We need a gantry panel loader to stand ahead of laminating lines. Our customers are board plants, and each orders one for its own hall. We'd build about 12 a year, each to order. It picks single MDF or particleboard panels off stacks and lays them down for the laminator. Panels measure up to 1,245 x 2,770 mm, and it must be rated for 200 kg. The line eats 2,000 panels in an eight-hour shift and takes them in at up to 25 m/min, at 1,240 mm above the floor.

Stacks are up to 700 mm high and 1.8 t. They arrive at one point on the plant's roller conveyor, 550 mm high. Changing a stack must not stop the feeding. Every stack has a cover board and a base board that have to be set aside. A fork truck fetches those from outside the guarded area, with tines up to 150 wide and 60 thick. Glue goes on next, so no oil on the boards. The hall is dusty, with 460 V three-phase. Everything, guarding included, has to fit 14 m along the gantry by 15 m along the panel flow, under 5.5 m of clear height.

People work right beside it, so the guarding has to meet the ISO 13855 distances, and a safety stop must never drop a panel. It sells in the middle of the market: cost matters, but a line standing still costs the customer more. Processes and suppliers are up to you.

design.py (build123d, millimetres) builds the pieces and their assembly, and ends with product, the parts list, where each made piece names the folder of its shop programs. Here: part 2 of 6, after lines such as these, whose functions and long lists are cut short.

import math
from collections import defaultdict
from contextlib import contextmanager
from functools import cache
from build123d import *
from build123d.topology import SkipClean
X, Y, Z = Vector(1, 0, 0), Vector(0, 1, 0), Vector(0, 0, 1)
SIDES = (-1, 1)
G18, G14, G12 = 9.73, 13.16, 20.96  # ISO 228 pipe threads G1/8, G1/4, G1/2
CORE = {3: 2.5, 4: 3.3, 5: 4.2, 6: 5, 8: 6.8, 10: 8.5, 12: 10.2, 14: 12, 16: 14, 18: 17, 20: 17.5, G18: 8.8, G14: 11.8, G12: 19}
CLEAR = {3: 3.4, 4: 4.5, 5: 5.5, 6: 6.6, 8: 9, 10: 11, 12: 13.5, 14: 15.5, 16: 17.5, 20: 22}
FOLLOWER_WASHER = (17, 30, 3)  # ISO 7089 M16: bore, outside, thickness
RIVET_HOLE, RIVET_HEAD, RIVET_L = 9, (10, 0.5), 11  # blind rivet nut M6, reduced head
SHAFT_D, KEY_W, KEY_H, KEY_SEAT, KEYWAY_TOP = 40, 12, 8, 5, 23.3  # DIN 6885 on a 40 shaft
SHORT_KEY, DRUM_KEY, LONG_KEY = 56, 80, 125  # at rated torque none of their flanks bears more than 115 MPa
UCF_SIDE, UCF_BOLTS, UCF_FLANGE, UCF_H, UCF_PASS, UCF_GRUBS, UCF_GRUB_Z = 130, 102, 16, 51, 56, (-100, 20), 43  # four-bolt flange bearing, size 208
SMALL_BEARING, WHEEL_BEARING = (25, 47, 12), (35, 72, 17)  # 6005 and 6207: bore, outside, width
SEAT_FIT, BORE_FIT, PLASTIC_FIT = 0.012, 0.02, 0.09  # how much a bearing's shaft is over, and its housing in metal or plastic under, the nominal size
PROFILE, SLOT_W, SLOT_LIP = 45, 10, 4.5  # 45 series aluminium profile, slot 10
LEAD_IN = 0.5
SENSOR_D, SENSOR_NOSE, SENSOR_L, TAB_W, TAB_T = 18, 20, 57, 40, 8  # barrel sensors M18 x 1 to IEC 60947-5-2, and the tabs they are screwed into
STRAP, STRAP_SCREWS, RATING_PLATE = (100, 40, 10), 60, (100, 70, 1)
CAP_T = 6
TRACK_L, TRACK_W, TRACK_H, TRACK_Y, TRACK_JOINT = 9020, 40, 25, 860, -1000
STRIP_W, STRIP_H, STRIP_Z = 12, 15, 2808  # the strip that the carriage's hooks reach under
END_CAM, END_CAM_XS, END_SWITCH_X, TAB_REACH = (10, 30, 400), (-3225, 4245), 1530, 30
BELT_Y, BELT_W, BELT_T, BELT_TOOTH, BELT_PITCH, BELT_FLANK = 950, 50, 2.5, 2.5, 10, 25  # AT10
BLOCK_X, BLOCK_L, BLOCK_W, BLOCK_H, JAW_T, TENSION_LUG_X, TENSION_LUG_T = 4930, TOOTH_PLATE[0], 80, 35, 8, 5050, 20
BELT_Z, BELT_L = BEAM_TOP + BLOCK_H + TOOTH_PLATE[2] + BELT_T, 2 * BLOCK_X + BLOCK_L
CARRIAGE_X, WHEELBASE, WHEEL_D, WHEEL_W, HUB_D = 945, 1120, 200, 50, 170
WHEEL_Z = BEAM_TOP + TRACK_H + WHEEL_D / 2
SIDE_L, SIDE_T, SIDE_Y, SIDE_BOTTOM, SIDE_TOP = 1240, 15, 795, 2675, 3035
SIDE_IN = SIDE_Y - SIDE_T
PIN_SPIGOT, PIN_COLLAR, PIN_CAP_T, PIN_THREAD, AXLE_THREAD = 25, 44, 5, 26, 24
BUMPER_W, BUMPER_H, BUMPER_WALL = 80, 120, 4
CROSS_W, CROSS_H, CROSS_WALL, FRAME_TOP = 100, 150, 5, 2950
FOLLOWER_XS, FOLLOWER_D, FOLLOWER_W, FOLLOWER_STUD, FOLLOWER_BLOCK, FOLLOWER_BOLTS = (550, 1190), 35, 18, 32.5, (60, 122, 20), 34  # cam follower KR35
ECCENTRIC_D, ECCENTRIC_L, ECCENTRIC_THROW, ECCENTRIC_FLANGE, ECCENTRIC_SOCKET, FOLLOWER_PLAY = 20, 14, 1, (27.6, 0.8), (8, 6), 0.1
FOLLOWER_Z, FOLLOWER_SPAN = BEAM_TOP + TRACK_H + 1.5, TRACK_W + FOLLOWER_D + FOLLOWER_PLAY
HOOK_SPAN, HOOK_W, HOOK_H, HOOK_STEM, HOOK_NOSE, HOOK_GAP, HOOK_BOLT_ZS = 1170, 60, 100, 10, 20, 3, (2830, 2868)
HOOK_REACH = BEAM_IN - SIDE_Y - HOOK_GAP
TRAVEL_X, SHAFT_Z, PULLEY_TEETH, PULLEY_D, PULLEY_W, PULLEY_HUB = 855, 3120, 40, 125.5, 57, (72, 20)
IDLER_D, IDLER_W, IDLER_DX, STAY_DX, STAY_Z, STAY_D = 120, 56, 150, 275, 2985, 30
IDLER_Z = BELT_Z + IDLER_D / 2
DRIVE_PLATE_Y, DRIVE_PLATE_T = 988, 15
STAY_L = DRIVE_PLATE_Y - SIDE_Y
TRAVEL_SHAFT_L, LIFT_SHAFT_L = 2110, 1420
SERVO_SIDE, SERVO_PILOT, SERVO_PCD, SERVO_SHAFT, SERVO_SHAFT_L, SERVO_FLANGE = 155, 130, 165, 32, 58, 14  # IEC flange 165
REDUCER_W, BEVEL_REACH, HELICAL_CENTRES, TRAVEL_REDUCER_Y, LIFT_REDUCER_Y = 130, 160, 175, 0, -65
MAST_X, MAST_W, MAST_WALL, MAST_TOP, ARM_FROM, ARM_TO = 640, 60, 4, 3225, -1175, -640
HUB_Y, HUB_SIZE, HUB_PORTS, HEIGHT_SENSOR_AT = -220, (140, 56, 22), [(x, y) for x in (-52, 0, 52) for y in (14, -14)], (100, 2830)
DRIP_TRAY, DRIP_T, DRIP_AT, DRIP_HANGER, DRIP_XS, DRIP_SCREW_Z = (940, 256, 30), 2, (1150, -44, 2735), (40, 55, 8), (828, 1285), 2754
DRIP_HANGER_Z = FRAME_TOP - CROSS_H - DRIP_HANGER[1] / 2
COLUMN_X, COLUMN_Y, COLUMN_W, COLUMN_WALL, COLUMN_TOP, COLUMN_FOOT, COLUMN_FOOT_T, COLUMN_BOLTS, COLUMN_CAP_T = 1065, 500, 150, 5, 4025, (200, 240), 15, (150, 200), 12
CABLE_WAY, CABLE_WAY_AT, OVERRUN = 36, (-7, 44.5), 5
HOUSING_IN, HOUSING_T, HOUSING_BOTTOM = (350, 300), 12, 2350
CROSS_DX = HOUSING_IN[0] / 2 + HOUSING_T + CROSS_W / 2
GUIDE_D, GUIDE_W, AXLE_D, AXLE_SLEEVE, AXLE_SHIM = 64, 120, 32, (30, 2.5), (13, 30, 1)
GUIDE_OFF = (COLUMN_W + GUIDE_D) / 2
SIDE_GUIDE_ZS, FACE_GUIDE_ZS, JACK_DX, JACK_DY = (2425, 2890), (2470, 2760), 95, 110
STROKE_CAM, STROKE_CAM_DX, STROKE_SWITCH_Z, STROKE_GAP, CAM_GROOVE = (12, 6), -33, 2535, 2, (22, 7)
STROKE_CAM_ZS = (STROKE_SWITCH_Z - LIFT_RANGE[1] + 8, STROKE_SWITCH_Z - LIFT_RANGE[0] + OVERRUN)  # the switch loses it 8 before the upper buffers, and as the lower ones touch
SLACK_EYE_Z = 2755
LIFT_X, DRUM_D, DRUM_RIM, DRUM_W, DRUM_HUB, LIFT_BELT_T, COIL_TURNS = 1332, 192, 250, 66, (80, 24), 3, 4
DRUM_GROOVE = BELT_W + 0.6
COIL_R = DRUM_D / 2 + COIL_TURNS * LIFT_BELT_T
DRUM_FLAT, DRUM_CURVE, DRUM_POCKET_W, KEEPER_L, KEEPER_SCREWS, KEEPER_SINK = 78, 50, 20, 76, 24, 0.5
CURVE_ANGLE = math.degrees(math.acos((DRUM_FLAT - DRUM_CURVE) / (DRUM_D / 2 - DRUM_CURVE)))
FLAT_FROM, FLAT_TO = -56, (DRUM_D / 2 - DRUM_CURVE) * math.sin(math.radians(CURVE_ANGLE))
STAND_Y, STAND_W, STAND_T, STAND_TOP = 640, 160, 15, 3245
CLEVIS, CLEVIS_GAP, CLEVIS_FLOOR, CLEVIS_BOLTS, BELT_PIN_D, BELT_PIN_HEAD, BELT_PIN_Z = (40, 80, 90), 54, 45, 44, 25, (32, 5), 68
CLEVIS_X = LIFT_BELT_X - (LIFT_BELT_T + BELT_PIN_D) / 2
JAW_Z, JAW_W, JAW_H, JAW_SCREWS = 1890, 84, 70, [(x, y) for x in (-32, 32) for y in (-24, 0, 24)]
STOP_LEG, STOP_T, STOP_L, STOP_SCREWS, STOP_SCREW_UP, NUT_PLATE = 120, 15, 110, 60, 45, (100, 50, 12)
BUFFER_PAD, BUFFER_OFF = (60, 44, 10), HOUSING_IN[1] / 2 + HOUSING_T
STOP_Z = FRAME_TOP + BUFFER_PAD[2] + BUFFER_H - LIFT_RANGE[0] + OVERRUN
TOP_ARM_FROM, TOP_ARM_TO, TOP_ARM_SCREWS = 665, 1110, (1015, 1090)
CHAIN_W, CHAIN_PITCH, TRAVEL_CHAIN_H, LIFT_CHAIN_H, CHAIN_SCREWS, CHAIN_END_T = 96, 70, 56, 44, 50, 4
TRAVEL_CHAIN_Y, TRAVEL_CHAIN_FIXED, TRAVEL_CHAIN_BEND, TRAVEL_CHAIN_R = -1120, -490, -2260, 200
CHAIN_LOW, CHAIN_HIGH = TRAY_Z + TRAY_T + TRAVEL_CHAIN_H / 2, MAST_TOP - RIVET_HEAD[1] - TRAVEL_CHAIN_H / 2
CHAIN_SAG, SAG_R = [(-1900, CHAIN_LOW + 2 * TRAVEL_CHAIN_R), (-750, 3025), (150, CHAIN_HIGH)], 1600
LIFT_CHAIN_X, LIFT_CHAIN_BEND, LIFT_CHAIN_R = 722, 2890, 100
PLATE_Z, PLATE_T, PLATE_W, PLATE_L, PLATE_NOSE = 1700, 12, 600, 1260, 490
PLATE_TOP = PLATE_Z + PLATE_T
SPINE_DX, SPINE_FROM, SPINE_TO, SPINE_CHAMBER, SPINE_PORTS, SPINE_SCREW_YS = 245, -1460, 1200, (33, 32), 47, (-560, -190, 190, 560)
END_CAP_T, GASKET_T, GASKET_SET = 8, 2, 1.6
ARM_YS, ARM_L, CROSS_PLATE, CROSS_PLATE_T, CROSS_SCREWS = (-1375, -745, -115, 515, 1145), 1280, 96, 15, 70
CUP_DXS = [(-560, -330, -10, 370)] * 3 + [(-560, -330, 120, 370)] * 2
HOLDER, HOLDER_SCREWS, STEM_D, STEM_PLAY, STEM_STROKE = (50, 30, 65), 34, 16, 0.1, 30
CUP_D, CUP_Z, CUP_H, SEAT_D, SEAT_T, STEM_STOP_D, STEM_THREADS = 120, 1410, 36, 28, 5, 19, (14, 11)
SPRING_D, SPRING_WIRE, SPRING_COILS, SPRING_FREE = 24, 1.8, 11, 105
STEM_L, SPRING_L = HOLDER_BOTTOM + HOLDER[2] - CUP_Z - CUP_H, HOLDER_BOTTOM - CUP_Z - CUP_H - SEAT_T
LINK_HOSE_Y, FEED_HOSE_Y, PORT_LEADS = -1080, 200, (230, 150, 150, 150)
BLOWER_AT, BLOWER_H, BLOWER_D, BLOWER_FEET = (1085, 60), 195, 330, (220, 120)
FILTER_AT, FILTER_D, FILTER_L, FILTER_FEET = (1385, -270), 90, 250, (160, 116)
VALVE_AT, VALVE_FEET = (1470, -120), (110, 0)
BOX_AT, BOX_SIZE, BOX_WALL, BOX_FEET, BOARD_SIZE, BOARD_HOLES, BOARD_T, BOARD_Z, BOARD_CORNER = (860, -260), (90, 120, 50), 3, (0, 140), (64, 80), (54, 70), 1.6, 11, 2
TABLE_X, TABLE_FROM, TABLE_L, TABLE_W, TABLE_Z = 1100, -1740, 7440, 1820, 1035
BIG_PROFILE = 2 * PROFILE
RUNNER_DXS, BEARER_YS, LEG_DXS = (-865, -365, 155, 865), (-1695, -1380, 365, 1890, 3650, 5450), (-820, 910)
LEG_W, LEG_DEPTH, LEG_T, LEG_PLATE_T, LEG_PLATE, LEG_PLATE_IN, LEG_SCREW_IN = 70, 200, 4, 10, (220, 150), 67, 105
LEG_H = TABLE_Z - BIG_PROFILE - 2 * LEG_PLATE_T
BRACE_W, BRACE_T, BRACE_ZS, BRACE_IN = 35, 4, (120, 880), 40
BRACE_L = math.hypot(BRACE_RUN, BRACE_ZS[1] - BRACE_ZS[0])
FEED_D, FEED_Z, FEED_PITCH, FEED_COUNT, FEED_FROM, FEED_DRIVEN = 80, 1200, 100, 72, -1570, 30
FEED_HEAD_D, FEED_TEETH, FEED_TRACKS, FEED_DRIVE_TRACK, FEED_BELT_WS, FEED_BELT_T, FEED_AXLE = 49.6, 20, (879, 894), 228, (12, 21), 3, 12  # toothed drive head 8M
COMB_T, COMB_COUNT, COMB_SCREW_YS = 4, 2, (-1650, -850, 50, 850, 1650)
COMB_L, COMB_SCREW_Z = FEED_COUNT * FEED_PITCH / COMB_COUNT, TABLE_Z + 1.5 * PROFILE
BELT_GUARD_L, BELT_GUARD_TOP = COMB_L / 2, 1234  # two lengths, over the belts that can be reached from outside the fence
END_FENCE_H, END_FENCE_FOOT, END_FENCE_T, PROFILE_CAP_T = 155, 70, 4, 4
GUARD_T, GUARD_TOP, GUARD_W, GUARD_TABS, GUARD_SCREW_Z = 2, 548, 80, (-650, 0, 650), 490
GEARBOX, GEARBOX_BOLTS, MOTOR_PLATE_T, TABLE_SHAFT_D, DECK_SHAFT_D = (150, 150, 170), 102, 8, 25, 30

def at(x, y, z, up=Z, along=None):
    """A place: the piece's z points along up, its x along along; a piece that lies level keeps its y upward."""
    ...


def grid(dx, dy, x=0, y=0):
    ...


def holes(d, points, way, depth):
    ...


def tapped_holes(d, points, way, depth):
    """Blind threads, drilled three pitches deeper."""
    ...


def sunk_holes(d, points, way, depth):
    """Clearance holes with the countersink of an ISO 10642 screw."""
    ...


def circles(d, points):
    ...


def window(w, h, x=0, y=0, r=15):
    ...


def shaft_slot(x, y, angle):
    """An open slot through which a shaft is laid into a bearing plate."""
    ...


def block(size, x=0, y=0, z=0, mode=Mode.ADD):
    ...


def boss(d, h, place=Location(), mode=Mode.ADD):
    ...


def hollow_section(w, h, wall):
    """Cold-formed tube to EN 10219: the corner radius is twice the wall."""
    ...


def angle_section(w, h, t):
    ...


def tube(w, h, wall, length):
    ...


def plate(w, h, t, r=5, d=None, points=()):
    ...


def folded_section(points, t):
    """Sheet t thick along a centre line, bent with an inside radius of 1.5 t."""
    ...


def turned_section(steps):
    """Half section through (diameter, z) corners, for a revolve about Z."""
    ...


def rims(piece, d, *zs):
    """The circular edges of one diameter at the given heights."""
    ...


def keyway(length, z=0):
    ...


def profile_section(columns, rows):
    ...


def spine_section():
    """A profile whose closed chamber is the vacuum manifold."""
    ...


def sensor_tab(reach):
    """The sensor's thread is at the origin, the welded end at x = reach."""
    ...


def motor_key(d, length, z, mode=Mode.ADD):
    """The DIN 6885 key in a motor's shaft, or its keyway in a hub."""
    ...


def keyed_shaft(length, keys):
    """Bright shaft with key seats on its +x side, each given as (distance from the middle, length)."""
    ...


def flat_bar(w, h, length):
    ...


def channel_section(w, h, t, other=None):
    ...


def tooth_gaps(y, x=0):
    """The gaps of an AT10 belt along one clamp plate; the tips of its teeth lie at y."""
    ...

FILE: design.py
def make_travel_belt():
    """The run that lies fast along the beam, teeth down; its back is at y = 0. Between the clamps its teeth are drawn as one band."""
    with BuildPart() as belt:
        Box(BELT_L, BELT_T + BELT_TOOTH, BELT_W, align=(Align.CENTER, Align.MAX, Align.CENTER))
        for s in SIDES:
            extrude(tooth_gaps(-BELT_T - BELT_TOOTH, s * BLOCK_X), amount=BELT_W / 2, both=True, mode=Mode.SUBTRACT)
    return belt.part


def make_travel_belt_loop():
    """The part of the same belt that rises from the idlers over the pulley and travels with the carriage."""
    idler, pulley = Vector(IDLER_DX, IDLER_Z - SHAFT_Z), PULLEY_D / 2
    lean = math.degrees(math.atan2(idler.Y, idler.X) + math.acos((IDLER_D / 2 + BELT_T + pulley) / idler.length))
    ray = lambda r, angle: Vector(r, 0).rotate(Axis.Z, angle)
    flip = lambda p: Vector(-p.X, p.Y)
    with BuildPart() as loop:
        with BuildSketch():
            with BuildLine():
                for t in (0, BELT_T):
                    low, high = [idler + ray(IDLER_D / 2 + BELT_T - t, a) for a in (253, 225, 180 + lean)], ray(pulley + t, lean)
                    for side in (lambda p: p, flip):
                        ThreePointArc(*map(side, low))
                        Line(side(low[-1]), side(high))
                    ThreePointArc(high, (0, pulley + t), flip(high))
                for side in (lambda p: p, flip):
                    Line(*[side(idler + ray(IDLER_D / 2 + t, 253)) for t in (0, BELT_T)])
            make_face()
        extrude(amount=BELT_W / 2, both=True)
    return loop.part


def energy_chain(path, height, hand, screws=CHAIN_SCREWS):
    """Side links and cross bars along a path in the xy plane, with a fixing plate on one hand of its start.
    Each chain is drawn as two runs, one on each body, without the links that roll from one to the other."""
    heading = lambda way: Rot(0, 0, math.degrees(math.atan2(way.Y, way.X)))
    count = round(path.length / CHAIN_PITCH)
    pins = [path.position_at(k / count) for k in range(count + 1)]
    links = [Pos((a + b) / 2) * heading(b - a) for a, b in zip(pins, pins[1:])]
    fixing = Pos(path @ 0) * heading(path % 0) * Pos(0, hand * (height - CHAIN_END_T) / 2)
    edge = lambda s: [(link * Pos(u * CHAIN_PITCH, s * (height / 2 - v))).position for link in links for u, v in ((-0.35, 5), (-0.25, 0.5), (0.25, 0.5), (0.35, 5))][2:]
    root = [(links[0] * Pos(-CHAIN_PITCH / 2 - 18, s * (height / 2 - 0.5))).position for s in SIDES]
    band = Face(Wire.make_polygon(root + edge(1) + edge(-1)[::-1]))
    with SkipClean(), BuildPart() as chain:
        with BuildSketch():
            with Locations(fixing * Pos(15, 0)):
                Rectangle(70, CHAIN_END_T)
            with Locations(links[1:]), GridLocations(0, height - 7, 1, 2):
                Rectangle(22, 5)
        extrude(amount=CHAIN_W / 2 - 1, both=True, clean=False)
        holes(CLEAR[6], [(fixing * Pos(0, -CHAIN_END_T / 2, s * screws / 2)).position for s in SIDES], Plane(fixing).y_dir, CHAIN_END_T)
        add([Solid.extrude(band.moved(Pos(0, 0, s * CHAIN_W / 2)), Z * (-8 * s)) for s in SIDES], clean=False)
    return chain.part


def make_travel_chain_bed():
    """The run that lies in the tray."""
    with BuildLine() as path:
        Line((TRAVEL_CHAIN_FIXED, CHAIN_LOW), (TRAVEL_CHAIN_BEND - TRAVEL_CHAIN_R / 2, CHAIN_LOW))
    return energy_chain(path.wire(), TRAVEL_CHAIN_H, 1)


def make_travel_chain():
    """The upper run with the bend, from the carriage down into the tray."""
    top = CHAIN_SAG[0][1]
    with BuildLine() as path:
        FilletPolyline((MAST_X, CHAIN_HIGH), *CHAIN_SAG[::-1], (TRAVEL_CHAIN_BEND, top), radius=SAG_R)
        CenterArc((TRAVEL_CHAIN_BEND, top - TRAVEL_CHAIN_R), TRAVEL_CHAIN_R, 90, 118)
    return energy_chain(path.wire(), TRAVEL_CHAIN_H, -1)


TOP_ARM_Z = COLUMN_TOP + COLUMN_CAP_T + PROFILE
LIFT_CHAIN_YS = [PROFILE / 2 - COLUMN_Y + LIFT_CHAIN_H / 2 - k * 2 * LIFT_CHAIN_R for k in (0, 1)]
LIFT_CHAIN_ZS = (TOP_ARM_Z + PROFILE / 2, MAST_TOP + MAST_W / 2)


def make_lift_chain():
    """The run that hangs from the top arm, with the bend."""
    moving, top = LIFT_CHAIN_YS[0], LIFT_CHAIN_ZS[0]
    with BuildLine() as path:
        Line((moving, top), (moving, LIFT_CHAIN_BEND))
        CenterArc((moving - LIFT_CHAIN_R, LIFT_CHAIN_BEND), LIFT_CHAIN_R, 0, -110)
    return energy_chain(path.wire(), LIFT_CHAIN_H, -1, HOLDER_SCREWS)


def make_lift_chain_root():
    """The run that hangs from the carriage."""
    fixed, top = LIFT_CHAIN_YS[1], LIFT_CHAIN_ZS[1]
    with BuildLine() as path:
        Line((fixed, top), (fixed, LIFT_CHAIN_BEND - LIFT_CHAIN_R / 2))
    return energy_chain(path.wire(), LIFT_CHAIN_H, -1)


# Carriage

def drive_holes():
    """Idler axles and stays, as (x from the cross shaft, z)."""
    return [(s * dx, z) for dx, z in ((IDLER_DX, IDLER_Z), (STAY_DX, STAY_Z)) for s in SIDES]


HOOK_BOLTS = [p for z in HOOK_BOLT_ZS for p in grid(HOOK_SPAN, 0, CARRIAGE_X, z)]
BLOCK_BOLTS = [p for x in FOLLOWER_XS for p in grid(FOLLOWER_BOLTS, 0, x, FOLLOWER_Z + FOLLOWER_BLOCK[2] / 2)]


def make_carriage_side():
    half, top, low = SIDE_L / 2, SIDE_TOP - WHEEL_Z, SIDE_BOTTOM - WHEEL_Z
    with BuildPart() as side:
        with BuildSketch():
            Polygon((-half, low), (half, low), (half, 30), (half - 45, top), (45 - half, top), (-half, 30), align=None)
            circles(PIN_SPIGOT, grid(WHEELBASE, 0))
            circles(CLEAR[12], [(TRAVEL_X - CARRIAGE_X + x, z - WHEEL_Z) for x, z in drive_holes()])
            for d, bolts in ((12, HOOK_BOLTS), (10, BLOCK_BOLTS)):
                circles(CLEAR[d], [(x - CARRIAGE_X, z - WHEEL_Z) for x, z in bolts])
        extrude(amount=SIDE_T)
    return side.part


def make_bumper_tube():
    return tube(BUMPER_W, BUMPER_H, BUMPER_WALL, SIDE_L - 2 * CAP_T)


def make_bumper_cap():
    return plate(BUMPER_W - BUMPER_WALL, BUMPER_H - BUMPER_WALL, CAP_T, 6)


def make_cross_tube():
    return tube(CROSS_W, CROSS_H, CROSS_WALL, 2 * SIDE_IN)


def make_housing_face():
    with BuildPart() as face:
        with BuildSketch():
            Rectangle(HOUSING_IN[0] + 2 * HOUSING_T, FRAME_TOP - HOUSING_BOTTOM, align=(Align.CENTER, Align.MIN))
            window(210, 200, 0, 260)
            with Locations([(s * GUIDE_OFF, z - HOUSING_BOTTOM) for s in SIDES for z in SIDE_GUIDE_ZS]):
                SlotOverall(CLEAR[12] + 3, CLEAR[12], mode=Mode.SUBTRACT)
            circles(10, grid(2 * JACK_DX, 0, 0, FACE_GUIDE_ZS[0] - HOUSING_BOTTOM))
        extrude(amount=HOUSING_T)
    return face.part


def make_housing_side():
    with BuildPart() as side:
        with BuildSketch():
            Rectangle(HOUSING_IN[1], FRAME_TOP - HOUSING_BOTTOM, align=(Align.CENTER, Align.MIN))
            window(170, 200, 0, 260)
            with Locations([(s * GUIDE_OFF, z - HOUSING_BOTTOM) for s in SIDES for z in FACE_GUIDE_ZS]):
                SlotOverall(CLEAR[12] + 3, CLEAR[12], mode=Mode.SUBTRACT)
            circles(10, grid(2 * JACK_DY, 0, 0, SIDE_GUIDE_ZS[0] - HOUSING_BOTTOM))
            circles(SENSOR_D, [(0, SLACK_EYE_Z - HOUSING_BOTTOM)])
        extrude(amount=HOUSING_T)
    return side.part


def make_buffer_pad():
    """Lies on the top edge of a guide housing, under the column stop's buffer."""
    return plate(*BUFFER_PAD)


def make_sensor_tab():
    return sensor_tab(TAB_REACH)


def make_housing_tab():
    return sensor_tab(HOUSING_IN[0] / 2 + STROKE_CAM_DX)


def make_drip_tray():
    """Its floor lies on y = 0; it is screwed to its hangers from outside."""
    length, w, h = DRIP_TRAY
    with BuildPart() as tray:
        extrude(channel_section(w, h, DRIP_T), amount=length / 2, both=True)
        holes(CLEAR[6], [(-w / 2, DRIP_SCREW_Z - DRIP_AT[2], x - DRIP_AT[0]) for x in DRIP_XS], X, w)
    return tray.part


def make_drip_tray_end():
    return plate(*DRIP_TRAY[1:], DRIP_T)


def make_drip_hanger():
    return plate(*DRIP_HANGER, 3, 6, [(0, DRIP_SCREW_Z - DRIP_HANGER_Z)])


def make_sensor_hub():
    with BuildPart() as hub:
        add(plate(*HUB_SIZE, 6, CLEAR[6], grid(STRAP_SCREWS, 0)))
        for x, y in HUB_PORTS:
            boss(15, 10, Pos(x, y, HUB_SIZE[2]))
    return hub.part


def stand(tube_dx, d):
    """A plate that stands on a cross tube, tube_dx from the shaft, and reaches down its +x side."""
    half, seat, edge = STAND_W / 2, FRAME_TOP - SHAFT_Z, tube_dx + CROSS_W / 2
    with BuildPart() as piece:
        with BuildSketch():
            Polygon((-half, seat), (edge, seat), (edge, seat - CROSS_H + 15), (edge + 20, seat - CROSS_H + 15), (half, seat), (half, STAND_TOP - SHAFT_Z), (-half, STAND_TOP - SHAFT_Z), align=None)
            shaft_slot(0, 0, 90)
            circles(d, grid(UCF_BOLTS, UCF_BOLTS))
        extrude(amount=STAND_T)
    return piece.part


def make_bearing_stand():
    return stand(COLUMN_X + CROSS_DX - LIFT_X, 14)


def make_reducer_stand():
    return stand(COLUMN_X + CROSS_DX - LIFT_X, CLEAR[12])


def make_travel_stand():
    return stand(COLUMN_X - CROSS_DX - TRAVEL_X, CLEAR[12])


def make_follower_block():
    """Reamed H7 for the stud of the KR35 inside the track, and for the collar of the KRE35 outside it."""
    w, reach, t = FOLLOWER_BLOCK
    inner, outer = grid(0, FOLLOWER_SPAN, 0, TRACK_Y - SIDE_Y - reach / 2)
    with BuildPart() as piece:
        add(plate(w, reach, t, 3, 16, [inner]))
        holes(ECCENTRIC_D, [(*outer, 0)], Z, t)
        tapped_holes(10, [(s * FOLLOWER_BOLTS / 2, -reach / 2, t / 2) for s in SIDES], Y, 18)
    return piece.part


def make_hook():
    """Reaches under the beam's strip, so that a hard stop can't tip the carriage; x = 0 is the carriage side's outer face, y = 0 the top of the nose."""
    top = HOOK_H - HOOK_NOSE
    with BuildPart() as hook:
        with BuildSketch():
            Polygon((0, -HOOK_NOSE), (HOOK_REACH, -HOOK_NOSE), (HOOK_REACH, 0), (HOOK_STEM, 0), (HOOK_STEM, top), (0, top), align=None)
        extrude(amount=HOOK_W / 2, both=True)
        holes(12, [(0, z - STRIP_Z + HOOK_GAP, 0) for z in HOOK_BOLT_ZS], X, HOOK_STEM)
    return hook.part


def make_follower_stud():
    with BuildPart() as stud:
        boss(20, FOLLOWER_W + 1.5, Pos(0, 0, -FOLLOWER_W - 1.5))
        boss(16, FOLLOWER_STUD)
    return stud.part


def make_follower_roller():
    with BuildPart() as roller:
        boss(FOLLOWER_D, FOLLOWER_W, Pos(0, 0, -FOLLOWER_W - 1))
        boss(20.1, FOLLOWER_W, Pos(0, 0, -FOLLOWER_W - 1), Mode.SUBTRACT)
    return roller.part


def make_eccentric_stud():
    """The h9 collar is fast on the stud, off its axis toward -y; a key in the socket turns and holds it."""
    collar, (flange_d, flange_t), (key, deep) = ECCENTRIC_D - 0.03, ECCENTRIC_FLANGE, ECCENTRIC_SOCKET
    with BuildPart() as stud:
        add(make_follower_stud())
        boss(flange_d, flange_t, Pos(0, 0, -flange_t))
        boss(collar, ECCENTRIC_L, Pos(0, -ECCENTRIC_THROW, 0))
        chamfer(rims(stud, collar, ECCENTRIC_L), LEAD_IN)
        with BuildSketch(Plane.XY.offset(FOLLOWER_STUD)):
            RegularPolygon(key / 2, 6, major_radius=False)
        extrude(amount=-deep, mode=Mode.SUBTRACT)
    return stud.part


def make_follower_washer():
    """Bridges the collar's bore under the nut."""
    bore, d, t = FOLLOWER_WASHER
    with BuildPart() as washer:
        boss(d, t)
        boss(bore, t, mode=Mode.SUBTRACT)
    return washer.part


def make_chain_mast():
    return tube(MAST_W, MAST_W, MAST_WALL, MAST_TOP - SIDE_BOTTOM - BUMPER_H)


def make_chain_arm():
    with BuildPart() as arm:
        extrude(hollow_section(MAST_W, MAST_W, MAST_WALL), amount=ARM_TO - ARM_FROM)
        holes(RIVET_HOLE, [(0, MAST_W / 2, TRAVEL_CHAIN_Y - ARM_FROM + s * CHAIN_SCREWS / 2) for s in SIDES], -Y, MAST_WALL)
    return arm.part


def make_chain_lug():
    reach = LIFT_CHAIN_X - MAST_X - MAST_W / 2
    return plate(2 * reach, 44, JAW_T, 2, 6, grid(CHAIN_SCREWS, 0))


def bearing_wheel(outside, width, bearing, tight=BORE_FIT):
    """A wheel with a bearing seat in each face and a shoulder between them."""
    _, seat, deep = bearing
    seat -= tight
    with BuildPart() as wheel:
        revolve(turned_section([(seat, 0), (outside, 0), (outside, width), (seat, width), (seat, width - deep), (bearing[1] - 6, width - deep), (bearing[1] - 6, deep), (seat, deep)]))
        chamfer(rims(wheel, outside, 0, width) + rims(wheel, seat, 0, width), LEAD_IN)
    return wheel.part


def make_wheel_hub():
    return bearing_wheel(HUB_D, WHEEL_W, WHEEL_BEARING)


def make_wheel_tyre():
    """Cast onto the hub and bonded to it."""
    with BuildPart() as tyre:
        revolve(turned_section([(HUB_D, 0), (WHEEL_D, 0), (WHEEL_D, WHEEL_W), (HUB_D, WHEEL_W)]))
        chamfer(rims(tyre, WHEEL_D, 0, WHEEL_W), 2)
    return tyre.part


def make_wheel_pin():
    """z = 0 is the shoulder on the carriage side."""
    spigot, seat, collar, end = PIN_SPIGOT - 0.03, WHEEL_BEARING[0] + SEAT_FIT, TRACK_Y - WHEEL_W / 2 - SIDE_Y, TRACK_Y + WHEEL_W / 2 - SIDE_Y
    with BuildPart() as pin:
        revolve(turned_section([(0, 1 - SIDE_T), (spigot, 1 - SIDE_T), (spigot, 0), (PIN_COLLAR, 0), (PIN_COLLAR, collar), (seat, collar), (seat, end), (0, end)]))
        chamfer(rims(pin, spigot, 1 - SIDE_T) + rims(pin, seat, end) + rims(pin, PIN_COLLAR, 0, collar), LEAD_IN)
        tapped_holes(12, [(0, 0, 1 - SIDE_T)], Z, PIN_THREAD)
        tapped_holes(12, [(0, 0, end)], -Z, PIN_THREAD)
    return pin.part


def make_pin_cap():
    with BuildPart() as cap:
        with BuildSketch():
            Circle(PIN_COLLAR / 2)
            circles(CLEAR[12], [(0, 0)])
        extrude(amount=PIN_CAP_T)
    return cap.part


def axle(length, start, width):
    """A fixed axle, tapped at both ends; two bearings are pressed on from the thin end up to the shoulder at start."""
    seat, thin = SMALL_BEARING[0] + SEAT_FIT, SMALL_BEARING[0] - 0.4
    with BuildPart() as piece:
        revolve(turned_section([(0, 0), (AXLE_D, 0), (AXLE_D, start), (seat, start), (seat, start + width), (thin, start + width + 2), (thin, length), (0, length)]))
        chamfer(rims(piece, AXLE_D, 0, start) + rims(piece, thin, length), LEAD_IN)
        tapped_holes(12, [(0, 0, 0)], Z, AXLE_THREAD)
        tapped_holes(12, [(0, 0, length)], -Z, AXLE_THREAD)
    return piece.part


def make_side_axle():
    return axle(HOUSING_IN[1] - AXLE_SHIM[2], (HOUSING_IN[1] - GUIDE_W) / 2, GUIDE_W)


def make_face_axle():
    return axle(HOUSING_IN[0] - AXLE_SHIM[2], (HOUSING_IN[0] - GUIDE_W) / 2, GUIDE_W)


def make_idler_axle():
    return axle(STAY_L, BELT_Y - IDLER_W / 2 - SIDE_Y, IDLER_W)


def axle_sleeve(room):
    """Keeps the second bearing from walking off its seat."""
    d, wall = AXLE_SLEEVE
    with BuildPart() as sleeve:
        boss(d, room - 0.5)
        boss(d - 2 * wall, room, mode=Mode.SUBTRACT)
    return sleeve.part


def make_side_sleeve():
    return axle_sleeve((HOUSING_IN[1] - GUIDE_W) / 2 - AXLE_SHIM[2])


def make_face_sleeve():
    return axle_sleeve((HOUSING_IN[0] - GUIDE_W) / 2 - AXLE_SHIM[2])


def make_idler_sleeve():
    return axle_sleeve(DRIVE_PLATE_Y - BELT_Y - IDLER_W / 2)


def make_axle_shim():
    """Fills the play with which an axle drops into its welded housing."""
    bore, d, t = AXLE_SHIM
    with BuildPart() as shim:
        boss(d, t)
        boss(bore, t, mode=Mode.SUBTRACT)
    return shim.part


def make_guide_roller():
    return bearing_wheel(GUIDE_D, GUIDE_W, SMALL_BEARING, PLASTIC_FIT)


def make_grooved_roller():
    """A guide roller that lets the column's cam strip pass."""
    (w, deep), middle = CAM_GROOVE, GUIDE_W / 2 + STROKE_CAM_DX
    with BuildPart() as roller:
        add(make_guide_roller())
        with BuildSketch(Plane.XZ):
            with Locations((GUIDE_D / 2, middle)):
                Rectangle(2 * deep, w)
        revolve(mode=Mode.SUBTRACT)
    return roller.part


def make_idler():
    return bearing_wheel(IDLER_D, IDLER_W, SMALL_BEARING)


def make_stay():
    with BuildPart() as stay:
        boss(STAY_D, STAY_L)
        chamfer(stay.edges().filter_by(GeomType.CIRCLE), LEAD_IN)
        tapped_holes(12, [(0, 0, 0)], Z, AXLE_THREAD)
        tapped_holes(12, [(0, 0, STAY_L)], -Z, AXLE_THREAD)
    return stay.part


def make_drive_plate():
    half = [(190, -240), (240, -175), (318, -172), (318, -104), (190, -80), (118, -85), (72, 82)]
    with BuildPart() as piece:
        with BuildSketch() as outline:
            Polygon(*half, *[(-x, y) for x, y in half[::-1]], align=None)
            fillet(outline.vertices(), 25)
            window(140, 56, 0, -188, 8)
            circles(UCF_PASS, [(0, 0)])
            circles(14, grid(UCF_BOLTS, UCF_BOLTS))
            circles(CLEAR[12], [(x, z - SHAFT_Z) for x, z in drive_holes()])
        extrude(amount=DRIVE_PLATE_T)
    return piece.part

TRAVEL_KEYS, STUB_KEYS = [(y, SHORT_KEY) for y in (-BELT_Y, TRAVEL_REDUCER_Y, BELT_Y)], [(0, SHORT_KEY)]
LIFT_KEYS = [(s * COLUMN_Y - DRUM_HUB[1] / 2, DRUM_KEY) for s in SIDES] + [(LIFT_REDUCER_Y, LONG_KEY)]


def make_travel_shaft():
    return keyed_shaft(TRAVEL_SHAFT_L, TRAVEL_KEYS)


def make_lift_shaft():
    return keyed_shaft(LIFT_SHAFT_L, LIFT_KEYS)


PULLEY_GRUB = at(-PULLEY_HUB[0] / 2, 0, -(PULLEY_W + PULLEY_HUB[1]) / 2, -X)


def make_travel_pulley():
    (hub, long), half = PULLEY_HUB, PULLEY_W / 2
    with BuildPart() as pulley:
        with BuildSketch():
            Circle(PULLEY_D / 2)
            with PolarLocations(PULLEY_D / 2, PULLEY_TEETH):
                Rectangle(2 * BELT_TOOTH, 6, mode=Mode.SUBTRACT)
        extrude(amount=half - 3, both=True)
        for z in (-half, half - 3):
            boss(PULLEY_D + 10, 3, Pos(0, 0, z))
        boss(hub, long, Pos(0, 0, -half - long))
        boss(SHAFT_D, PULLEY_W + long, Pos(0, 0, -half - long), Mode.SUBTRACT)
        keyway(PULLEY_W + long, -half - long)
        holes(8, [PULLEY_GRUB.position], X, hub / 2)
    return pulley.part


def belt_bed(width, start, angle=CURVE_ANGLE):
    """A band that lies on the drum's flat from y = start, and on the curve that follows it."""
    with BuildSketch() as band:
        with BuildLine():
            sides = [JernArc(Line((DRUM_FLAT + t, start), (DRUM_FLAT + t, FLAT_TO)) @ 1, Y, DRUM_CURVE + t, angle) for t in (0, width)]
            Line(sides[0] @ 1, sides[1] @ 1)
            Line((DRUM_FLAT, start), (DRUM_FLAT + width, start))
        make_face()
    return band.sketch


POCKET_ENDS = (Vector(DRUM_FLAT + DRUM_POCKET_W / 2, FLAT_FROM), Vector(DRUM_FLAT - DRUM_CURVE, FLAT_TO) + Vector(DRUM_CURVE + DRUM_POCKET_W / 2, 0).rotate(Axis.Z, CURVE_ANGLE))


def make_lift_drum():
    """The pocket for the belt's end is milled through the flange that has no hub."""
    half, gap, (hub, long) = DRUM_W / 2, DRUM_GROOVE / 2, DRUM_HUB
    with BuildPart() as drum:
        revolve(turned_section([(SHAFT_D, -half), (DRUM_RIM, -half), (DRUM_RIM, -gap), (DRUM_D, -gap), (DRUM_D, gap), (DRUM_RIM, gap), (DRUM_RIM, half), (hub, half), (hub, half + long), (SHAFT_D, half + long)]))
        chamfer(rims(drum, DRUM_RIM, -half, half) + rims(drum, hub, half + long) + rims(drum, SHAFT_D, -half, half + long), LEAD_IN)
        keyway(DRUM_W + long, -half)
        holes(10, [(-hub / 2, 0, half + long / 2)], X, (hub - SHAFT_D) / 2 + 1)
        with BuildSketch(Plane.XY.offset(-half)):
            add(belt_bed(DRUM_POCKET_W, FLAT_FROM))
            with Locations(*POCKET_ENDS):
                Circle(DRUM_POCKET_W / 2)
        extrude(amount=half + gap, mode=Mode.SUBTRACT)
        tapped_holes(8, [(DRUM_FLAT, 0, s * KEEPER_SCREWS / 2) for s in SIDES], -X, 20)
    return drum.part


def make_belt_keeper():
    """Clamps the belt's end on the drum's flat and makes the core round again; its screws pass through the belt."""
    with BuildPart() as keeper:
        with BuildSketch():
            Circle(DRUM_D / 2)
            with Locations((DRUM_FLAT + LIFT_BELT_T, 0)):
                Rectangle(DRUM_D, KEEPER_L, align=(Align.MIN, Align.CENTER), mode=Mode.INTERSECT)
        extrude(amount=BELT_W / 2, both=True)
        sunk_holes(8, [(DRUM_D / 2 - KEEPER_SINK, 0, s * KEEPER_SCREWS / 2) for s in SIDES], -X, DRUM_POCKET_W)
    return keeper.part


def make_lift_belt_coil():
    """The turns of the lifting belt that lie wound on the drum, and its end under the keeper."""
    with BuildPart() as coil:
        with BuildSketch():
            Circle(COIL_R)
            circles(DRUM_D, [(0, 0)])
            add(belt_bed(LIFT_BELT_T, -KEEPER_L / 2 - 4, CURVE_ANGLE - 8))
        extrude(amount=BELT_W / 2, both=True)
        holes(CLEAR[8], [(DRUM_FLAT, 0, s * KEEPER_SCREWS / 2) for s in SIDES], X, LIFT_BELT_T)
    return coil.part


def make_lift_belt():
    r, t, pin = BELT_PIN_D / 2, LIFT_BELT_T, PLATE_TOP + BELT_PIN_Z
    neck, tail, top = JAW_Z - JAW_H / 2 - 5 - pin, JAW_Z + JAW_H / 2 + 20 - pin, SHAFT_Z + 10 - pin
    leaves = Vector(-1, 0).rotate(Axis.Z, -2 * math.degrees(math.atan(r / neck)))
    with BuildPart() as belt:
        with BuildSketch():
            Circle(r + t)
            Polygon((0, 0), (r + t, 0), (r + t, top), (r, top), (r, tail), (r - t, tail), (r - t, neck + t * r / neck), leaves * (r + t), align=None)
            Circle(r, mode=Mode.SUBTRACT)
            Polygon((0, 0), (r, 0), (r, neck), leaves * r, align=None, mode=Mode.SUBTRACT)
        extrude(amount=BELT_W / 2, both=True)
    return belt.part


SERVO_BOLTS = [(SERVO_PCD / 2 * math.cos(a), SERVO_PCD / 2 * math.sin(a)) for a in (math.radians(45 + 90 * k) for k in range(4))]


def make_servo_stator(length):
    """Flange at z = 0, windings, then brake and encoder under the rear cover; power and feedback sockets on top."""
    with BuildPart() as stator:
        with BuildSketch(Plane.XY.offset(-SERVO_FLANGE)):
            RectangleRounded(SERVO_SIDE, SERVO_SIDE, 12)
            circles(CLEAR[10], SERVO_BOLTS)
        extrude(amount=SERVO_FLANGE)
        with BuildSketch(Plane.XY.offset(-SERVO_FLANGE)) as case:
            Rectangle(SERVO_SIDE - 5, SERVO_SIDE - 5)
            chamfer(case.vertices(), 50)
        extrude(amount=SERVO_FLANGE + 50 - length)
        boss(120, 50, Pos(0, 0, -length))
        boss(SERVO_PILOT - 0.04, 3.5)
        for x, d in ((-14, 28), (18, 22)):
            boss(d, 30, at(x, 70, 75 - length, Y))
        boss(SERVO_SHAFT + 0.1, length - 6, Pos(0, 0, 10 - length), Mode.SUBTRACT)
        boss(82, length - 140, Pos(0, 0, 110 - length), Mode.SUBTRACT)
        boss(102, 16, Pos(0, 0, 65 - length), Mode.SUBTRACT)
        boss(52, 8, Pos(0, 0, 18 - length), Mode.SUBTRACT)
    return stator.part


def make_servo_rotor(length):
    """Shaft with its magnets, brake disc and encoder disc."""
    with BuildPart() as rotor:
        boss(SERVO_SHAFT, length + SERVO_SHAFT_L - 12, Pos(0, 0, 12 - length))
        motor_key(SERVO_SHAFT, 50, 6)
        boss(80, length - 142, Pos(0, 0, 111 - length))
        boss(100, 14, Pos(0, 0, 66 - length))
        boss(50, 6, Pos(0, 0, 19 - length))
    return rotor.part


BEVEL_INPUT = at(-BEVEL_REACH, 0, 0, X, Z)
HELICAL_INPUT = at(HELICAL_CENTRES, 0, REDUCER_W / 2, -Z, X)
BEVEL_WHEEL_R, HELICAL_WHEEL_R, PINION_D = 72.8, 150.8, 48


def reducer_faces(motor):
    """Output bore, tapped side flange and motor seat of either reducer."""
    boss(60.1, REDUCER_W, Pos(0, 0, -REDUCER_W / 2), Mode.SUBTRACT)
    holes(12, [(x, y, -REDUCER_W / 2) for x, y in grid(UCF_BOLTS, UCF_BOLTS)], Z, 22)
    boss(SERVO_PILOT, 4, motor, Mode.SUBTRACT)
    boss(PINION_D + 0.1, 87.1, motor, Mode.SUBTRACT)
    for x, y in SERVO_BOLTS:
        boss(10, 20, motor * Pos(x, y), Mode.SUBTRACT)


def make_bevel_reducer():
    with BuildPart() as housing:
        with BuildSketch():
            with Locations((-20, 0)):
                RectangleRounded(220, 180, 25)
        extrude(amount=REDUCER_W / 2, both=True)
        with BuildSketch(Plane(BEVEL_INPUT)):
            RectangleRounded(SERVO_SIDE, SERVO_SIDE, 12)
        extrude(amount=32)
        boss(2 * BEVEL_WHEEL_R + 4, 40.2, Pos(0, 0, -20.1), Mode.SUBTRACT)
        reducer_faces(BEVEL_INPUT)
    return housing.part


def make_helical_reducer():
    with BuildPart() as housing:
        with BuildSketch():
            Circle(HELICAL_WHEEL_R + 12)
            with Locations((HELICAL_CENTRES - 40, 0)):
                RectangleRounded(280, 200, 40)
        extrude(amount=REDUCER_W / 2, both=True)
        boss(2 * HELICAL_WHEEL_R + 4, 40.2, Pos(0, 0, -20.1), Mode.SUBTRACT)
        reducer_faces(HELICAL_INPUT)
    return housing.part


def make_reducer_output(r):
    with BuildPart() as output:
        Cylinder(30, REDUCER_W)
        Cylinder(r, 40)
        Cylinder(SHAFT_D / 2, REDUCER_W, mode=Mode.SUBTRACT)
        keyway(REDUCER_W, -REDUCER_W / 2)
    return output.part


def make_reducer_input():
    with BuildPart() as pinion:
        boss(PINION_D, 81, Pos(0, 0, 6))
        boss(SERVO_SHAFT, SERVO_SHAFT_L, mode=Mode.SUBTRACT)
        motor_key(SERVO_SHAFT, SERVO_SHAFT_L, 0, Mode.SUBTRACT)
    return pinion.part


# Columns and suction head

def make_column():
    foot = PLATE_TOP + COLUMN_FOOT_T
    with BuildPart() as column:
        extrude(hollow_section(COLUMN_W, COLUMN_W, COLUMN_WALL), amount=COLUMN_TOP - foot)
        holes(CLEAR[10], [(s * STOP_SCREWS / 2, COLUMN_W / 2, STOP_Z + STOP_SCREW_UP - foot) for s in SIDES], -Y, COLUMN_WALL)
    return column.part


def make_stroke_cam():
    return flat_bar(*STROKE_CAM, STROKE_CAM_ZS[1] - STROKE_CAM_ZS[0])


def make_nut_plate():
    """Welded inside the column; it takes the bolts of the stop."""
    return plate(*NUT_PLATE, 4, 10, grid(STOP_SCREWS, 0))


def make_column_foot():
    with BuildPart() as foot:
        add(plate(*COLUMN_FOOT, COLUMN_FOOT_T, 8, CLEAR[12], grid(*COLUMN_BOLTS)))
        holes(2 * CABLE_WAY, [(0, 0, 0)], Z, COLUMN_FOOT_T)
    return foot.part


def make_column_cap():
    with BuildPart() as cap:
        with BuildSketch():
            RectangleRounded(COLUMN_W - 4, COLUMN_W - 4, 8)
            circles(CABLE_WAY, [CABLE_WAY_AT])
            circles(8, [(x - COLUMN_X, 0) for x in TOP_ARM_SCREWS])
        extrude(amount=COLUMN_CAP_T)
    return cap.part


def make_column_stop():
    """An angle whose buffer lands on the guide housing if the lift overruns its stroke; its x points away from the column, its y up."""
    with BuildPart() as stop:
        extrude(angle_section(STOP_LEG, STOP_LEG, STOP_T), amount=STOP_L / 2, both=True)
        holes(CLEAR[10], [(0, STOP_SCREW_UP, s * STOP_SCREWS / 2) for s in SIDES], X, STOP_T)
        holes(12, [(BUFFER_OFF - COLUMN_W / 2, 0, 0)], Y, STOP_T)
    return stop.part


def make_top_arm():
    with BuildPart() as arm:
        extrude(profile_section(1, 2), amount=TOP_ARM_TO - TOP_ARM_FROM)
        holes(CLEAR[8], [(0, PROFILE, x - TOP_ARM_FROM) for x in TOP_ARM_SCREWS], -Y, BIG_PROFILE)
    return arm.part


def head_fixings():
    """Tapped holes of what stands on the head plate."""
    return [(10, grid(*BLOWER_FEET, *BLOWER_AT)), (6, grid(*FILTER_FEET, *FILTER_AT) + grid(*VALVE_FEET, *VALVE_AT) + grid(*BOX_FEET, *BOX_AT))]


def make_head_plate():
    with BuildPart() as piece:
        with BuildSketch():
            RectangleRounded(PLATE_W, PLATE_L, 15)
            with Locations((PLATE_NOSE / 2, -215)):
                RectangleRounded(PLATE_NOSE, 270, 15)
            window(380, 150, 0, 275, 30)
            window(200, 250, -10, -200, 30)
            circles(CABLE_WAY, [(CABLE_WAY_AT[0], -COLUMN_Y)])
            circles(12, [p for s in SIDES for p in grid(*COLUMN_BOLTS, 0, s * COLUMN_Y)] + grid(0, 2 * COLUMN_Y, -(HOUSING_IN[0] + HOUSING_T) / 2))
            circles(CLEAR[12], [p for s in SIDES for p in grid(0, CLEVIS_BOLTS, CLEVIS_X - COLUMN_X, s * COLUMN_Y)])
            circles(CLEAR[8], [(s * SPINE_DX, y) for s in SIDES for y in SPINE_SCREW_YS])
            for d, points in head_fixings():
                circles(d, [(x - COLUMN_X, y) for x, y in points])
        extrude(amount=PLATE_T)
    return piece.part


def make_belt_anchor():
    """A clevis, bolted to the head plate from below."""
    with BuildPart() as clevis:
        block(CLEVIS)
        block((CLEVIS[0], CLEVIS_GAP, CLEVIS[2]), z=CLEVIS_FLOOR, mode=Mode.SUBTRACT)
        holes(BELT_PIN_D, [(0, -CLEVIS[1] / 2, BELT_PIN_Z)], Y, CLEVIS[1])
        tapped_holes(12, [(x, y, 0) for x, y in grid(0, CLEVIS_BOLTS)], Z, PIN_THREAD)
    return clevis.part


def make_belt_pin():
    """z = 0 is the underside of its head; its cap clamps it in the clevis."""
    (head, t), d, end = BELT_PIN_HEAD, BELT_PIN_D - 0.05, CLEVIS[1] - 0.5
    with BuildPart() as pin:
        revolve(turned_section([(0, -t), (head, -t), (head, 0), (d, 0), (d, end), (0, end)]))
        chamfer(rims(pin, d, end) + rims(pin, head, -t, 0), LEAD_IN)
        tapped_holes(12, [(0, 0, end)], -Z, PIN_THREAD)
    return pin.part


def make_belt_jaw():
    """Its screws lie flush, as the clamp rises into the guide housing."""
    with BuildPart() as jaw:
        add(plate(JAW_W, JAW_H, JAW_T, 4))
        sunk_holes(6, [(x, y, JAW_T) for x, y in JAW_SCREWS], -Z, JAW_T)
    return jaw.part


def make_tapped_jaw():
    return plate(JAW_W, JAW_H, JAW_T, 4, 6, JAW_SCREWS)


def cups():
    """Each cup as (x from the columns, y of its stem, its spine, the spine's face, y of its port)."""
    ys = [y - (PROFILE + HOLDER[1]) / 2 for y in ARM_YS]
    return [(dx, y, -1 if dx < -SPINE_DX else 1, 1 if dx > SPINE_DX else -1, y - math.copysign(lead, y)) for y, row in zip(ys, CUP_DXS) for dx, lead in zip(row, PORT_LEADS)]


def spine(side):
    """Lies along z from its front end; its x points to the left, its y up."""
    wall = (PROFILE - SPINE_CHAMBER[0]) / 2
    ports = [(G18, face, y) for _, _, own, face, y in cups() if own == side] + [(G12, -side, LINK_HOSE_Y)] + [(G12, 1, FEED_HOSE_Y)] * (side > 0)
    with BuildPart() as piece:
        extrude(spine_section(), amount=SPINE_TO - SPINE_FROM)
        for d, face, y in ports:
            holes(d, [(-face * PROFILE / 2, 0, y - SPINE_FROM)], X * face, wall)
        for z, way in ((0, Z), (SPINE_TO - SPINE_FROM, -Z)):
            tapped_holes(6, [(0, s * SPINE_PORTS / 2, z) for s in SIDES], way, 16)
    return piece.part


def make_left_spine():
    return spine(-1)


def make_right_spine():
    return spine(1)


def make_spine_cap():
    return plate(PROFILE + 4, BIG_PROFILE + 4, END_CAP_T, 4, CLEAR[6], grid(0, SPINE_PORTS))


def make_gauge_cap():
    with BuildPart() as cap:
        add(make_spine_cap())
        holes(G14, [(0, 0, 0)], Z, END_CAP_T)
    return cap.part


def make_screw_plug():
    with BuildPart() as piece:
        revolve(turned_section([(0, -END_CAP_T), (G14, -END_CAP_T), (G14, 0), (18, 0), (18, 4), (0, 4)]))
        with BuildSketch(Plane.XY.offset(4)):
            RegularPolygon(3, 6, major_radius=False)
        extrude(amount=-6, mode=Mode.SUBTRACT)
    return piece.part


def make_spine_gasket():
    with BuildPart() as gasket:
        add(plate(PROFILE, BIG_PROFILE, GASKET_T, 3, CLEAR[6], grid(0, SPINE_PORTS)))
        holes(20, [(0, 0, 0)], Z, GASKET_T)
    return gasket.part


def make_gauge_case():
    with BuildPart() as case:
        revolve(turned_section([(4, -END_CAP_T), (G14, -END_CAP_T), (G14, 0), (17, 0), (17, 14), (63, 14), (63, 44), (54, 44), (54, 40), (56, 40), (56, 38), (0, 38), (0, 10), (4, 10)]))
    return case.part


def make_gauge_dial():
    with BuildPart() as dial:
        boss(56, 2, Pos(0, 0, 38))
        with PolarLocations(23, 11, -45, 297), Locations((0, 0, 40)):
            Box(6, 1, 1, mode=Mode.SUBTRACT)
        with Locations(Pos(0, 0, 40) * Rot(0, 0, 30) * Pos(8, 0)):
            Box(30, 2, 2)
    return dial.part


def make_cross_plate():
    return plate(CROSS_PLATE, CROSS_PLATE, CROSS_PLATE_T, 6, CLEAR[8], grid(CROSS_SCREWS, 0) + grid(0, CROSS_SCREWS))


def make_cup_arm():
    with BuildPart() as arm:
        extrude(profile_section(1, 1), amount=ARM_L / 2, both=True)
    return arm.part


def make_cup_holder():
    with BuildPart() as holder:
        Box(*HOLDER)
        holes(STEM_D, [(0, 0, -HOLDER[2] / 2)], Z, HOLDER[2])
        holes(CLEAR[6], [(s * HOLDER_SCREWS / 2, -HOLDER[1] / 2, 0) for s in SIDES], Y, HOLDER[1])
    return holder.part


def make_cup_stem():
    """Hollow; the spring sits on its flange, and the shoulder above that ends the stroke."""
    stop, guide = SEAT_T + SPRING_L - STEM_STROKE, STEM_D - STEM_PLAY
    with BuildPart() as stem:
        revolve(turned_section([(CORE[G18], 0), (SEAT_D, 0), (SEAT_D, SEAT_T), (STEM_STOP_D, SEAT_T), (STEM_STOP_D, stop), (guide, stop), (guide, STEM_L), (CORE[G18], STEM_L)]))
        chamfer(rims(stem, SEAT_D, 0) + rims(stem, guide, STEM_L), LEAD_IN)
        tapped_holes(G14, [(0, 0, 0)], Z, STEM_THREADS[0])
        holes(G18, [(0, 0, STEM_L)], -Z, STEM_THREADS[1])
    return stem.part


def make_cup_spring():
    with BuildPart() as spring:
        boss(SPRING_D, SPRING_L)
        boss(SPRING_D - 2 * SPRING_WIRE, SPRING_L, mode=Mode.SUBTRACT)
    return spring.part


def make_cup_plate():
    with BuildPart() as piece:
        revolve(turned_section([(7, 12), (100, 12), (100, 20), (26, 24), (26, CUP_H), (G14, CUP_H), (G14, CUP_H + 10), (7, CUP_H + 10)]))
    return piece.part


def make_cup_lip():
    with BuildPart() as lip:
        revolve(turned_section([(CUP_D - 6, 0), (CUP_D, 0), (CUP_D, 2), (100, 12), (12, 12), (12, 7), (94, 7)]))
    return lip.part


def make_stem_elbow():
    """Its collar rests on the holder and carries the stem."""
    with BuildPart() as elbow:
        boss(G18, 8, Pos(0, 0, -8))
        with BuildSketch():
            RegularPolygon(11, 6, major_radius=False)
        extrude(amount=6)
        boss(14, 30)
        boss(14, 22, at(0, 0, 22, X))
        boss(6, 33, Pos(0, 0, -8), Mode.SUBTRACT)
        boss(8, 22, at(0, 0, 22, X), Mode.SUBTRACT)
    return elbow.part


def make_fitting(thread, d, length, bore):
    with BuildPart() as fitting:
        boss(thread, 6, Pos(0, 0, -6))
        with BuildSketch():
            RegularPolygon(thread / 2 + 2.5, 6, major_radius=False)
        extrude(amount=6)
        boss(d, length)
        boss(bore, length + 6, Pos(0, 0, -6), Mode.SUBTRACT)
    return fitting.part


def finned_motor(place, d, length):
    """An induction motor along the z of place, with its terminal box toward y."""
    with BuildSketch(Plane(place)) as fins:
        Circle(d / 2 - 10)
        with PolarLocations(d / 2 - 8, 20):
            Rectangle(15, 4)
    extrude(fins.sketch, amount=length - 70)
    boss(d, 70, place * Pos(0, 0, length - 70))
    with Locations(place * Pos(0, d / 2, length / 2 - 30)):
        Box(90, 70, 100)
    with Locations(place * Pos(0, 0, length)), PolarLocations(d / 4, 10):
        Box(d / 4, 8, 6, mode=Mode.SUBTRACT)


BLOWER_INLET = (60, -40, BLOWER_H + BLOWER_D / 2 - 48)


def make_blower():
    with BuildPart() as blower:
        with BuildSketch():
            RectangleRounded(BLOWER_FEET[0] + 30, BLOWER_FEET[1] + 30, 8)
            circles(CLEAR[10], grid(*BLOWER_FEET))
        extrude(amount=6)
        block((150, 110, 60))
        with Locations(at(0, 30, BLOWER_H, Y)):
            Torus(BLOWER_D / 2 - 48, 48)
            Cylinder(BLOWER_D / 2 - 40, 70)
            with PolarLocations(BLOWER_D / 4 - 10, 12):
                Box(BLOWER_D / 4, 5, 86)
        finned_motor(at(0, 0, BLOWER_H, -Y, -Z) * Rot(0, 0, 180), 165, 270)
        boss(56, 75, at(0, 5, BLOWER_INLET[2], -Y))
        boss(50, BLOWER_INLET[0], at(0, *BLOWER_INLET[1:], X))
        boss(14, 40, Pos(0, -180, BLOWER_H + 65))
        with Locations(at(0, -180, BLOWER_H + 120, Y)):  # lifting eye
            Torus(16, 4)
    return blower.part


def make_filter():
    with BuildPart() as piece:
        for s in SIDES:
            block((30, FILTER_FEET[1] + 20, 4), s * FILTER_FEET[0] / 2)
            block((20, 50, 20), s * FILTER_FEET[0] / 2)
        boss(FILTER_D, FILTER_L, at(-FILTER_L / 2, 0, 55, X))
        boss(FILTER_D + 8, 25, at(FILTER_L / 2 - 25, 0, 55, X))
        boss(50, 62, at(-50, 0, 55))
        boss(32, 62, at(VALVE_AT[0] - FILTER_AT[0], 0, 55, Y))
        holes(CLEAR[6], [(x, y, 0) for x, y in grid(*FILTER_FEET)], Z, 4)
    return piece.part


def make_vacuum_valve():
    with BuildPart() as valve:
        block((VALVE_FEET[0] + 20, 40, 4))
        block((80, 50, 76))
        boss(32, 76, at(0, -38, 55, Y))
        block((32, 30, 30), -20, 0, 76)
        block((26, 26, 22), 24, 0, 76)
        holes(CLEAR[6], [(x, y, 0) for x, y in grid(*VALVE_FEET)], Z, 4)
    return valve.part


def make_terminal_box():
    w, d, h = BOX_SIZE
    with BuildPart() as box:
        block((24, BOX_FEET[1] + 18, 4))
        block(BOX_SIZE)
        block((w - 2 * BOX_WALL, d - 2 * BOX_WALL, h), z=BOX_WALL, mode=Mode.SUBTRACT)
        for x, y in grid(*BOARD_HOLES):
            boss(7, BOARD_Z, Pos(x, y))
        for x, y in grid(w - 12, d - 12):
            block((12, 12, h), x, y)
        holes(3, [(x, y, BOARD_Z) for x, y in grid(*BOARD_HOLES)], -Z, 8)
        holes(4, [(x, y, h) for x, y in grid(w - 12, d - 12)], -Z, 12)
        holes(CLEAR[6], [(x, y, 0) for x, y in grid(*BOX_FEET)], Z, 4)
        for x, s, bore in ((-18, -1, 9), (-18, 1, 7), (18, 1, 7)):  # cable glands
            boss(17, 14, at(x, s * d / 2, 32, Y * s))
            holes(bore, [(x, s * (d / 2 - BOX_WALL), 32)], Y * s, 20)
    return box.part


def make_terminal_lid():
    return plate(BOX_SIZE[0], BOX_SIZE[1], BOX_WALL, 2, CLEAR[4], grid(BOX_SIZE[0] - 12, BOX_SIZE[1] - 12))


def make_head_board():
    return plate(*BOARD_SIZE, BOARD_T, BOARD_CORNER, 3.2, grid(*BOARD_HOLES))


# Roller table

RUNNER_JOINT = BEARER_YS[3]


def runner_bolts(start, end):
    """Each length is bolted into the front slot of a bearer; at the joint the rear one takes the rear slot."""
    return [y + (PROFILE / 2 if y == start else -PROFILE / 2) for y in BEARER_YS if start <= y <= end]


def runner(start, end):
    with BuildPart() as piece:
        extrude(profile_section(2, 2), amount=end - start)
        holes(CLEAR[8], [(0, PROFILE, y - start) for y in runner_bolts(start, end)], -Y, BIG_PROFILE)
    return piece.part


def make_front_runner():
    return runner(TABLE_FROM, RUNNER_JOINT)


def make_rear_runner():
    return runner(RUNNER_JOINT, TABLE_FROM + TABLE_L)


def make_table_bearer():
    with BuildPart() as bearer:
        extrude(profile_section(2, 2), amount=TABLE_W / 2, both=True)
    return bearer.part


def make_profile_cap(side=BIG_PROFILE):
    """Its pins have ribs that are crushed 0.3 in the profile's bores; they are drawn at the bore's size."""
    with BuildPart() as cap:
        add(plate(side, side, PROFILE_CAP_T, 3))
        for x, y in grid(side - PROFILE, side - PROFILE):
            boss(10, 10, Pos(x, y, -10))
    return cap.part


def make_table_leg():
    """A channel whose back is at y = 0."""
    with BuildPart() as leg:
        extrude(channel_section(LEG_DEPTH, LEG_W, LEG_T), amount=LEG_H)
        holes(CLEAR[8], [(-LEG_DEPTH / 2, BRACE_IN, z - LEG_PLATE_T) for z in BRACE_ZS], X, LEG_DEPTH)
    return leg.part


def make_leg_plate():
    return plate(*LEG_PLATE, LEG_PLATE_T, 6, CLEAR[8], grid(PROFILE, 0, 0, LEG_SCREW_IN - LEG_PLATE_IN))


def make_table_brace():
    with BuildPart() as brace:
        with BuildSketch():
            SlotCenterToCenter(BRACE_L, BRACE_W)
            circles(CLEAR[8], grid(BRACE_L, 0))
        extrude(amount=BRACE_T)
    return brace.part


def make_roller_comb():
    """Carries the axles of half the table's rollers on one side; y = 0 is their height."""
    low, count = TABLE_Z + PROFILE - FEED_Z, FEED_COUNT // COMB_COUNT
    axles = [((k - (count - 1) / 2) * FEED_PITCH, 0) for k in range(count)]
    with BuildPart() as comb:
        with BuildSketch():
            with Locations((0, low)):
                Rectangle(COMB_L - 1, PROFILE + 10, align=(Align.CENTER, Align.MIN))
            with Locations([(x, -35) for x, _ in axles]):
                SlotCenterToCenter(70, 44, rotation=90)
            circles(FEED_AXLE + 0.3, axles)
            circles(CLEAR[8], [(y, COMB_SCREW_Z - FEED_Z) for y in COMB_SCREW_YS])
        extrude(amount=COMB_T)
    return comb.part


def motor_bore(d, r, z):
    """Bore, keyway and set screw of a hub 30 long that sits on a gear motor's shaft."""
    Cylinder(d / 2, 30, mode=Mode.SUBTRACT)
    motor_key(d, 30, -15, Mode.SUBTRACT)
    holes(6, [(-r, 0, z)], X, r)


def belt_teeth(z, width):
    with BuildSketch(Plane.XY.offset(z)) as gaps:
        with PolarLocations(FEED_HEAD_D / 2, FEED_TEETH):
            Rectangle(6.4, 4.6)
    extrude(gaps.sketch, amount=width / 2, both=True, mode=Mode.SUBTRACT)


def make_feed_roller():
    with BuildPart() as roller:
        end, head = TABLE_W / 2 - 6, FEED_TRACKS[0] - 10
        revolve(turned_section([(16.1, -end), (FEED_D, -end), (FEED_D, head), (FEED_HEAD_D, head), (FEED_HEAD_D, end), (16.1, end), (16.1, head - 20), (FEED_D - 4, head - 20), (FEED_D - 4, 20 - end), (16.1, 20 - end)]))
        belt_teeth(sum(FEED_TRACKS) / 2, 2 * FEED_BELT_WS[0] + 6)
    return roller.part


def make_feed_axle():
    with BuildPart() as piece:
        Cylinder(8, TABLE_W)
        Cylinder(FEED_AXLE / 2, TABLE_W + 2 * COMB_T + 8)
    return piece.part


def make_driven_roller():
    """A feed roller with a toothed neck for the motor's belt."""
    low, high = [FEED_DRIVE_TRACK + s * (FEED_BELT_WS[1] / 2 + 2) for s in SIDES]
    with BuildPart() as roller:
        add(make_feed_roller())
        boss(FEED_D, 50, Pos(0, 0, FEED_DRIVE_TRACK - 25))
        revolve(turned_section([(FEED_HEAD_D, low), (FEED_D, low), (FEED_D, high), (FEED_HEAD_D, high)]), mode=Mode.SUBTRACT)
        belt_teeth(FEED_DRIVE_TRACK, FEED_BELT_WS[1] + 2)
        Cylinder(8.05, TABLE_W, mode=Mode.SUBTRACT)
    return roller.part


def make_feed_belt(centres, width):
    """Its teeth are left off."""
    with BuildPart() as belt:
        with BuildSketch():
            SlotCenterToCenter(centres, FEED_HEAD_D + 2 * FEED_BELT_T)
            SlotCenterToCenter(centres, FEED_HEAD_D, mode=Mode.SUBTRACT)
        extrude(amount=width / 2, both=True)
    return belt.part


def make_belt_guard():
    """Covers the roller heads and closes the gaps of the rear comb, whose screws clamp it to the runner; x = 0 is the runner's face, z runs forward from its middle."""
    top, count = BELT_GUARD_TOP - GUARD_T / 2, round(BELT_GUARD_L / FEED_PITCH)
    line = [(FEED_TRACKS[0] - 7 - TABLE_W / 2, top), (GUARD_T / 2, top), (GUARD_T / 2, TABLE_Z + PROFILE)]
    with BuildPart() as guard:
        extrude(folded_section(line, GUARD_T), amount=(BELT_GUARD_L - 1) / 2, both=True)
        holes(CLEAR[8], [(0, COMB_SCREW_Z, math.copysign(BELT_GUARD_L / 2, y) - y) for y in COMB_SCREW_YS], X, GUARD_T)
        holes(FEED_AXLE + 1, [(0, FEED_Z, (k - (count - 1) / 2) * FEED_PITCH) for k in range(count)], X, GUARD_T)
    return guard.part


def make_feed_pulley():
    with BuildPart() as pulley:
        Cylinder(FEED_HEAD_D / 2, 30)
        belt_teeth(0, 30)
        motor_bore(TABLE_SHAFT_D, FEED_HEAD_D / 2, 10)
    return pulley.part
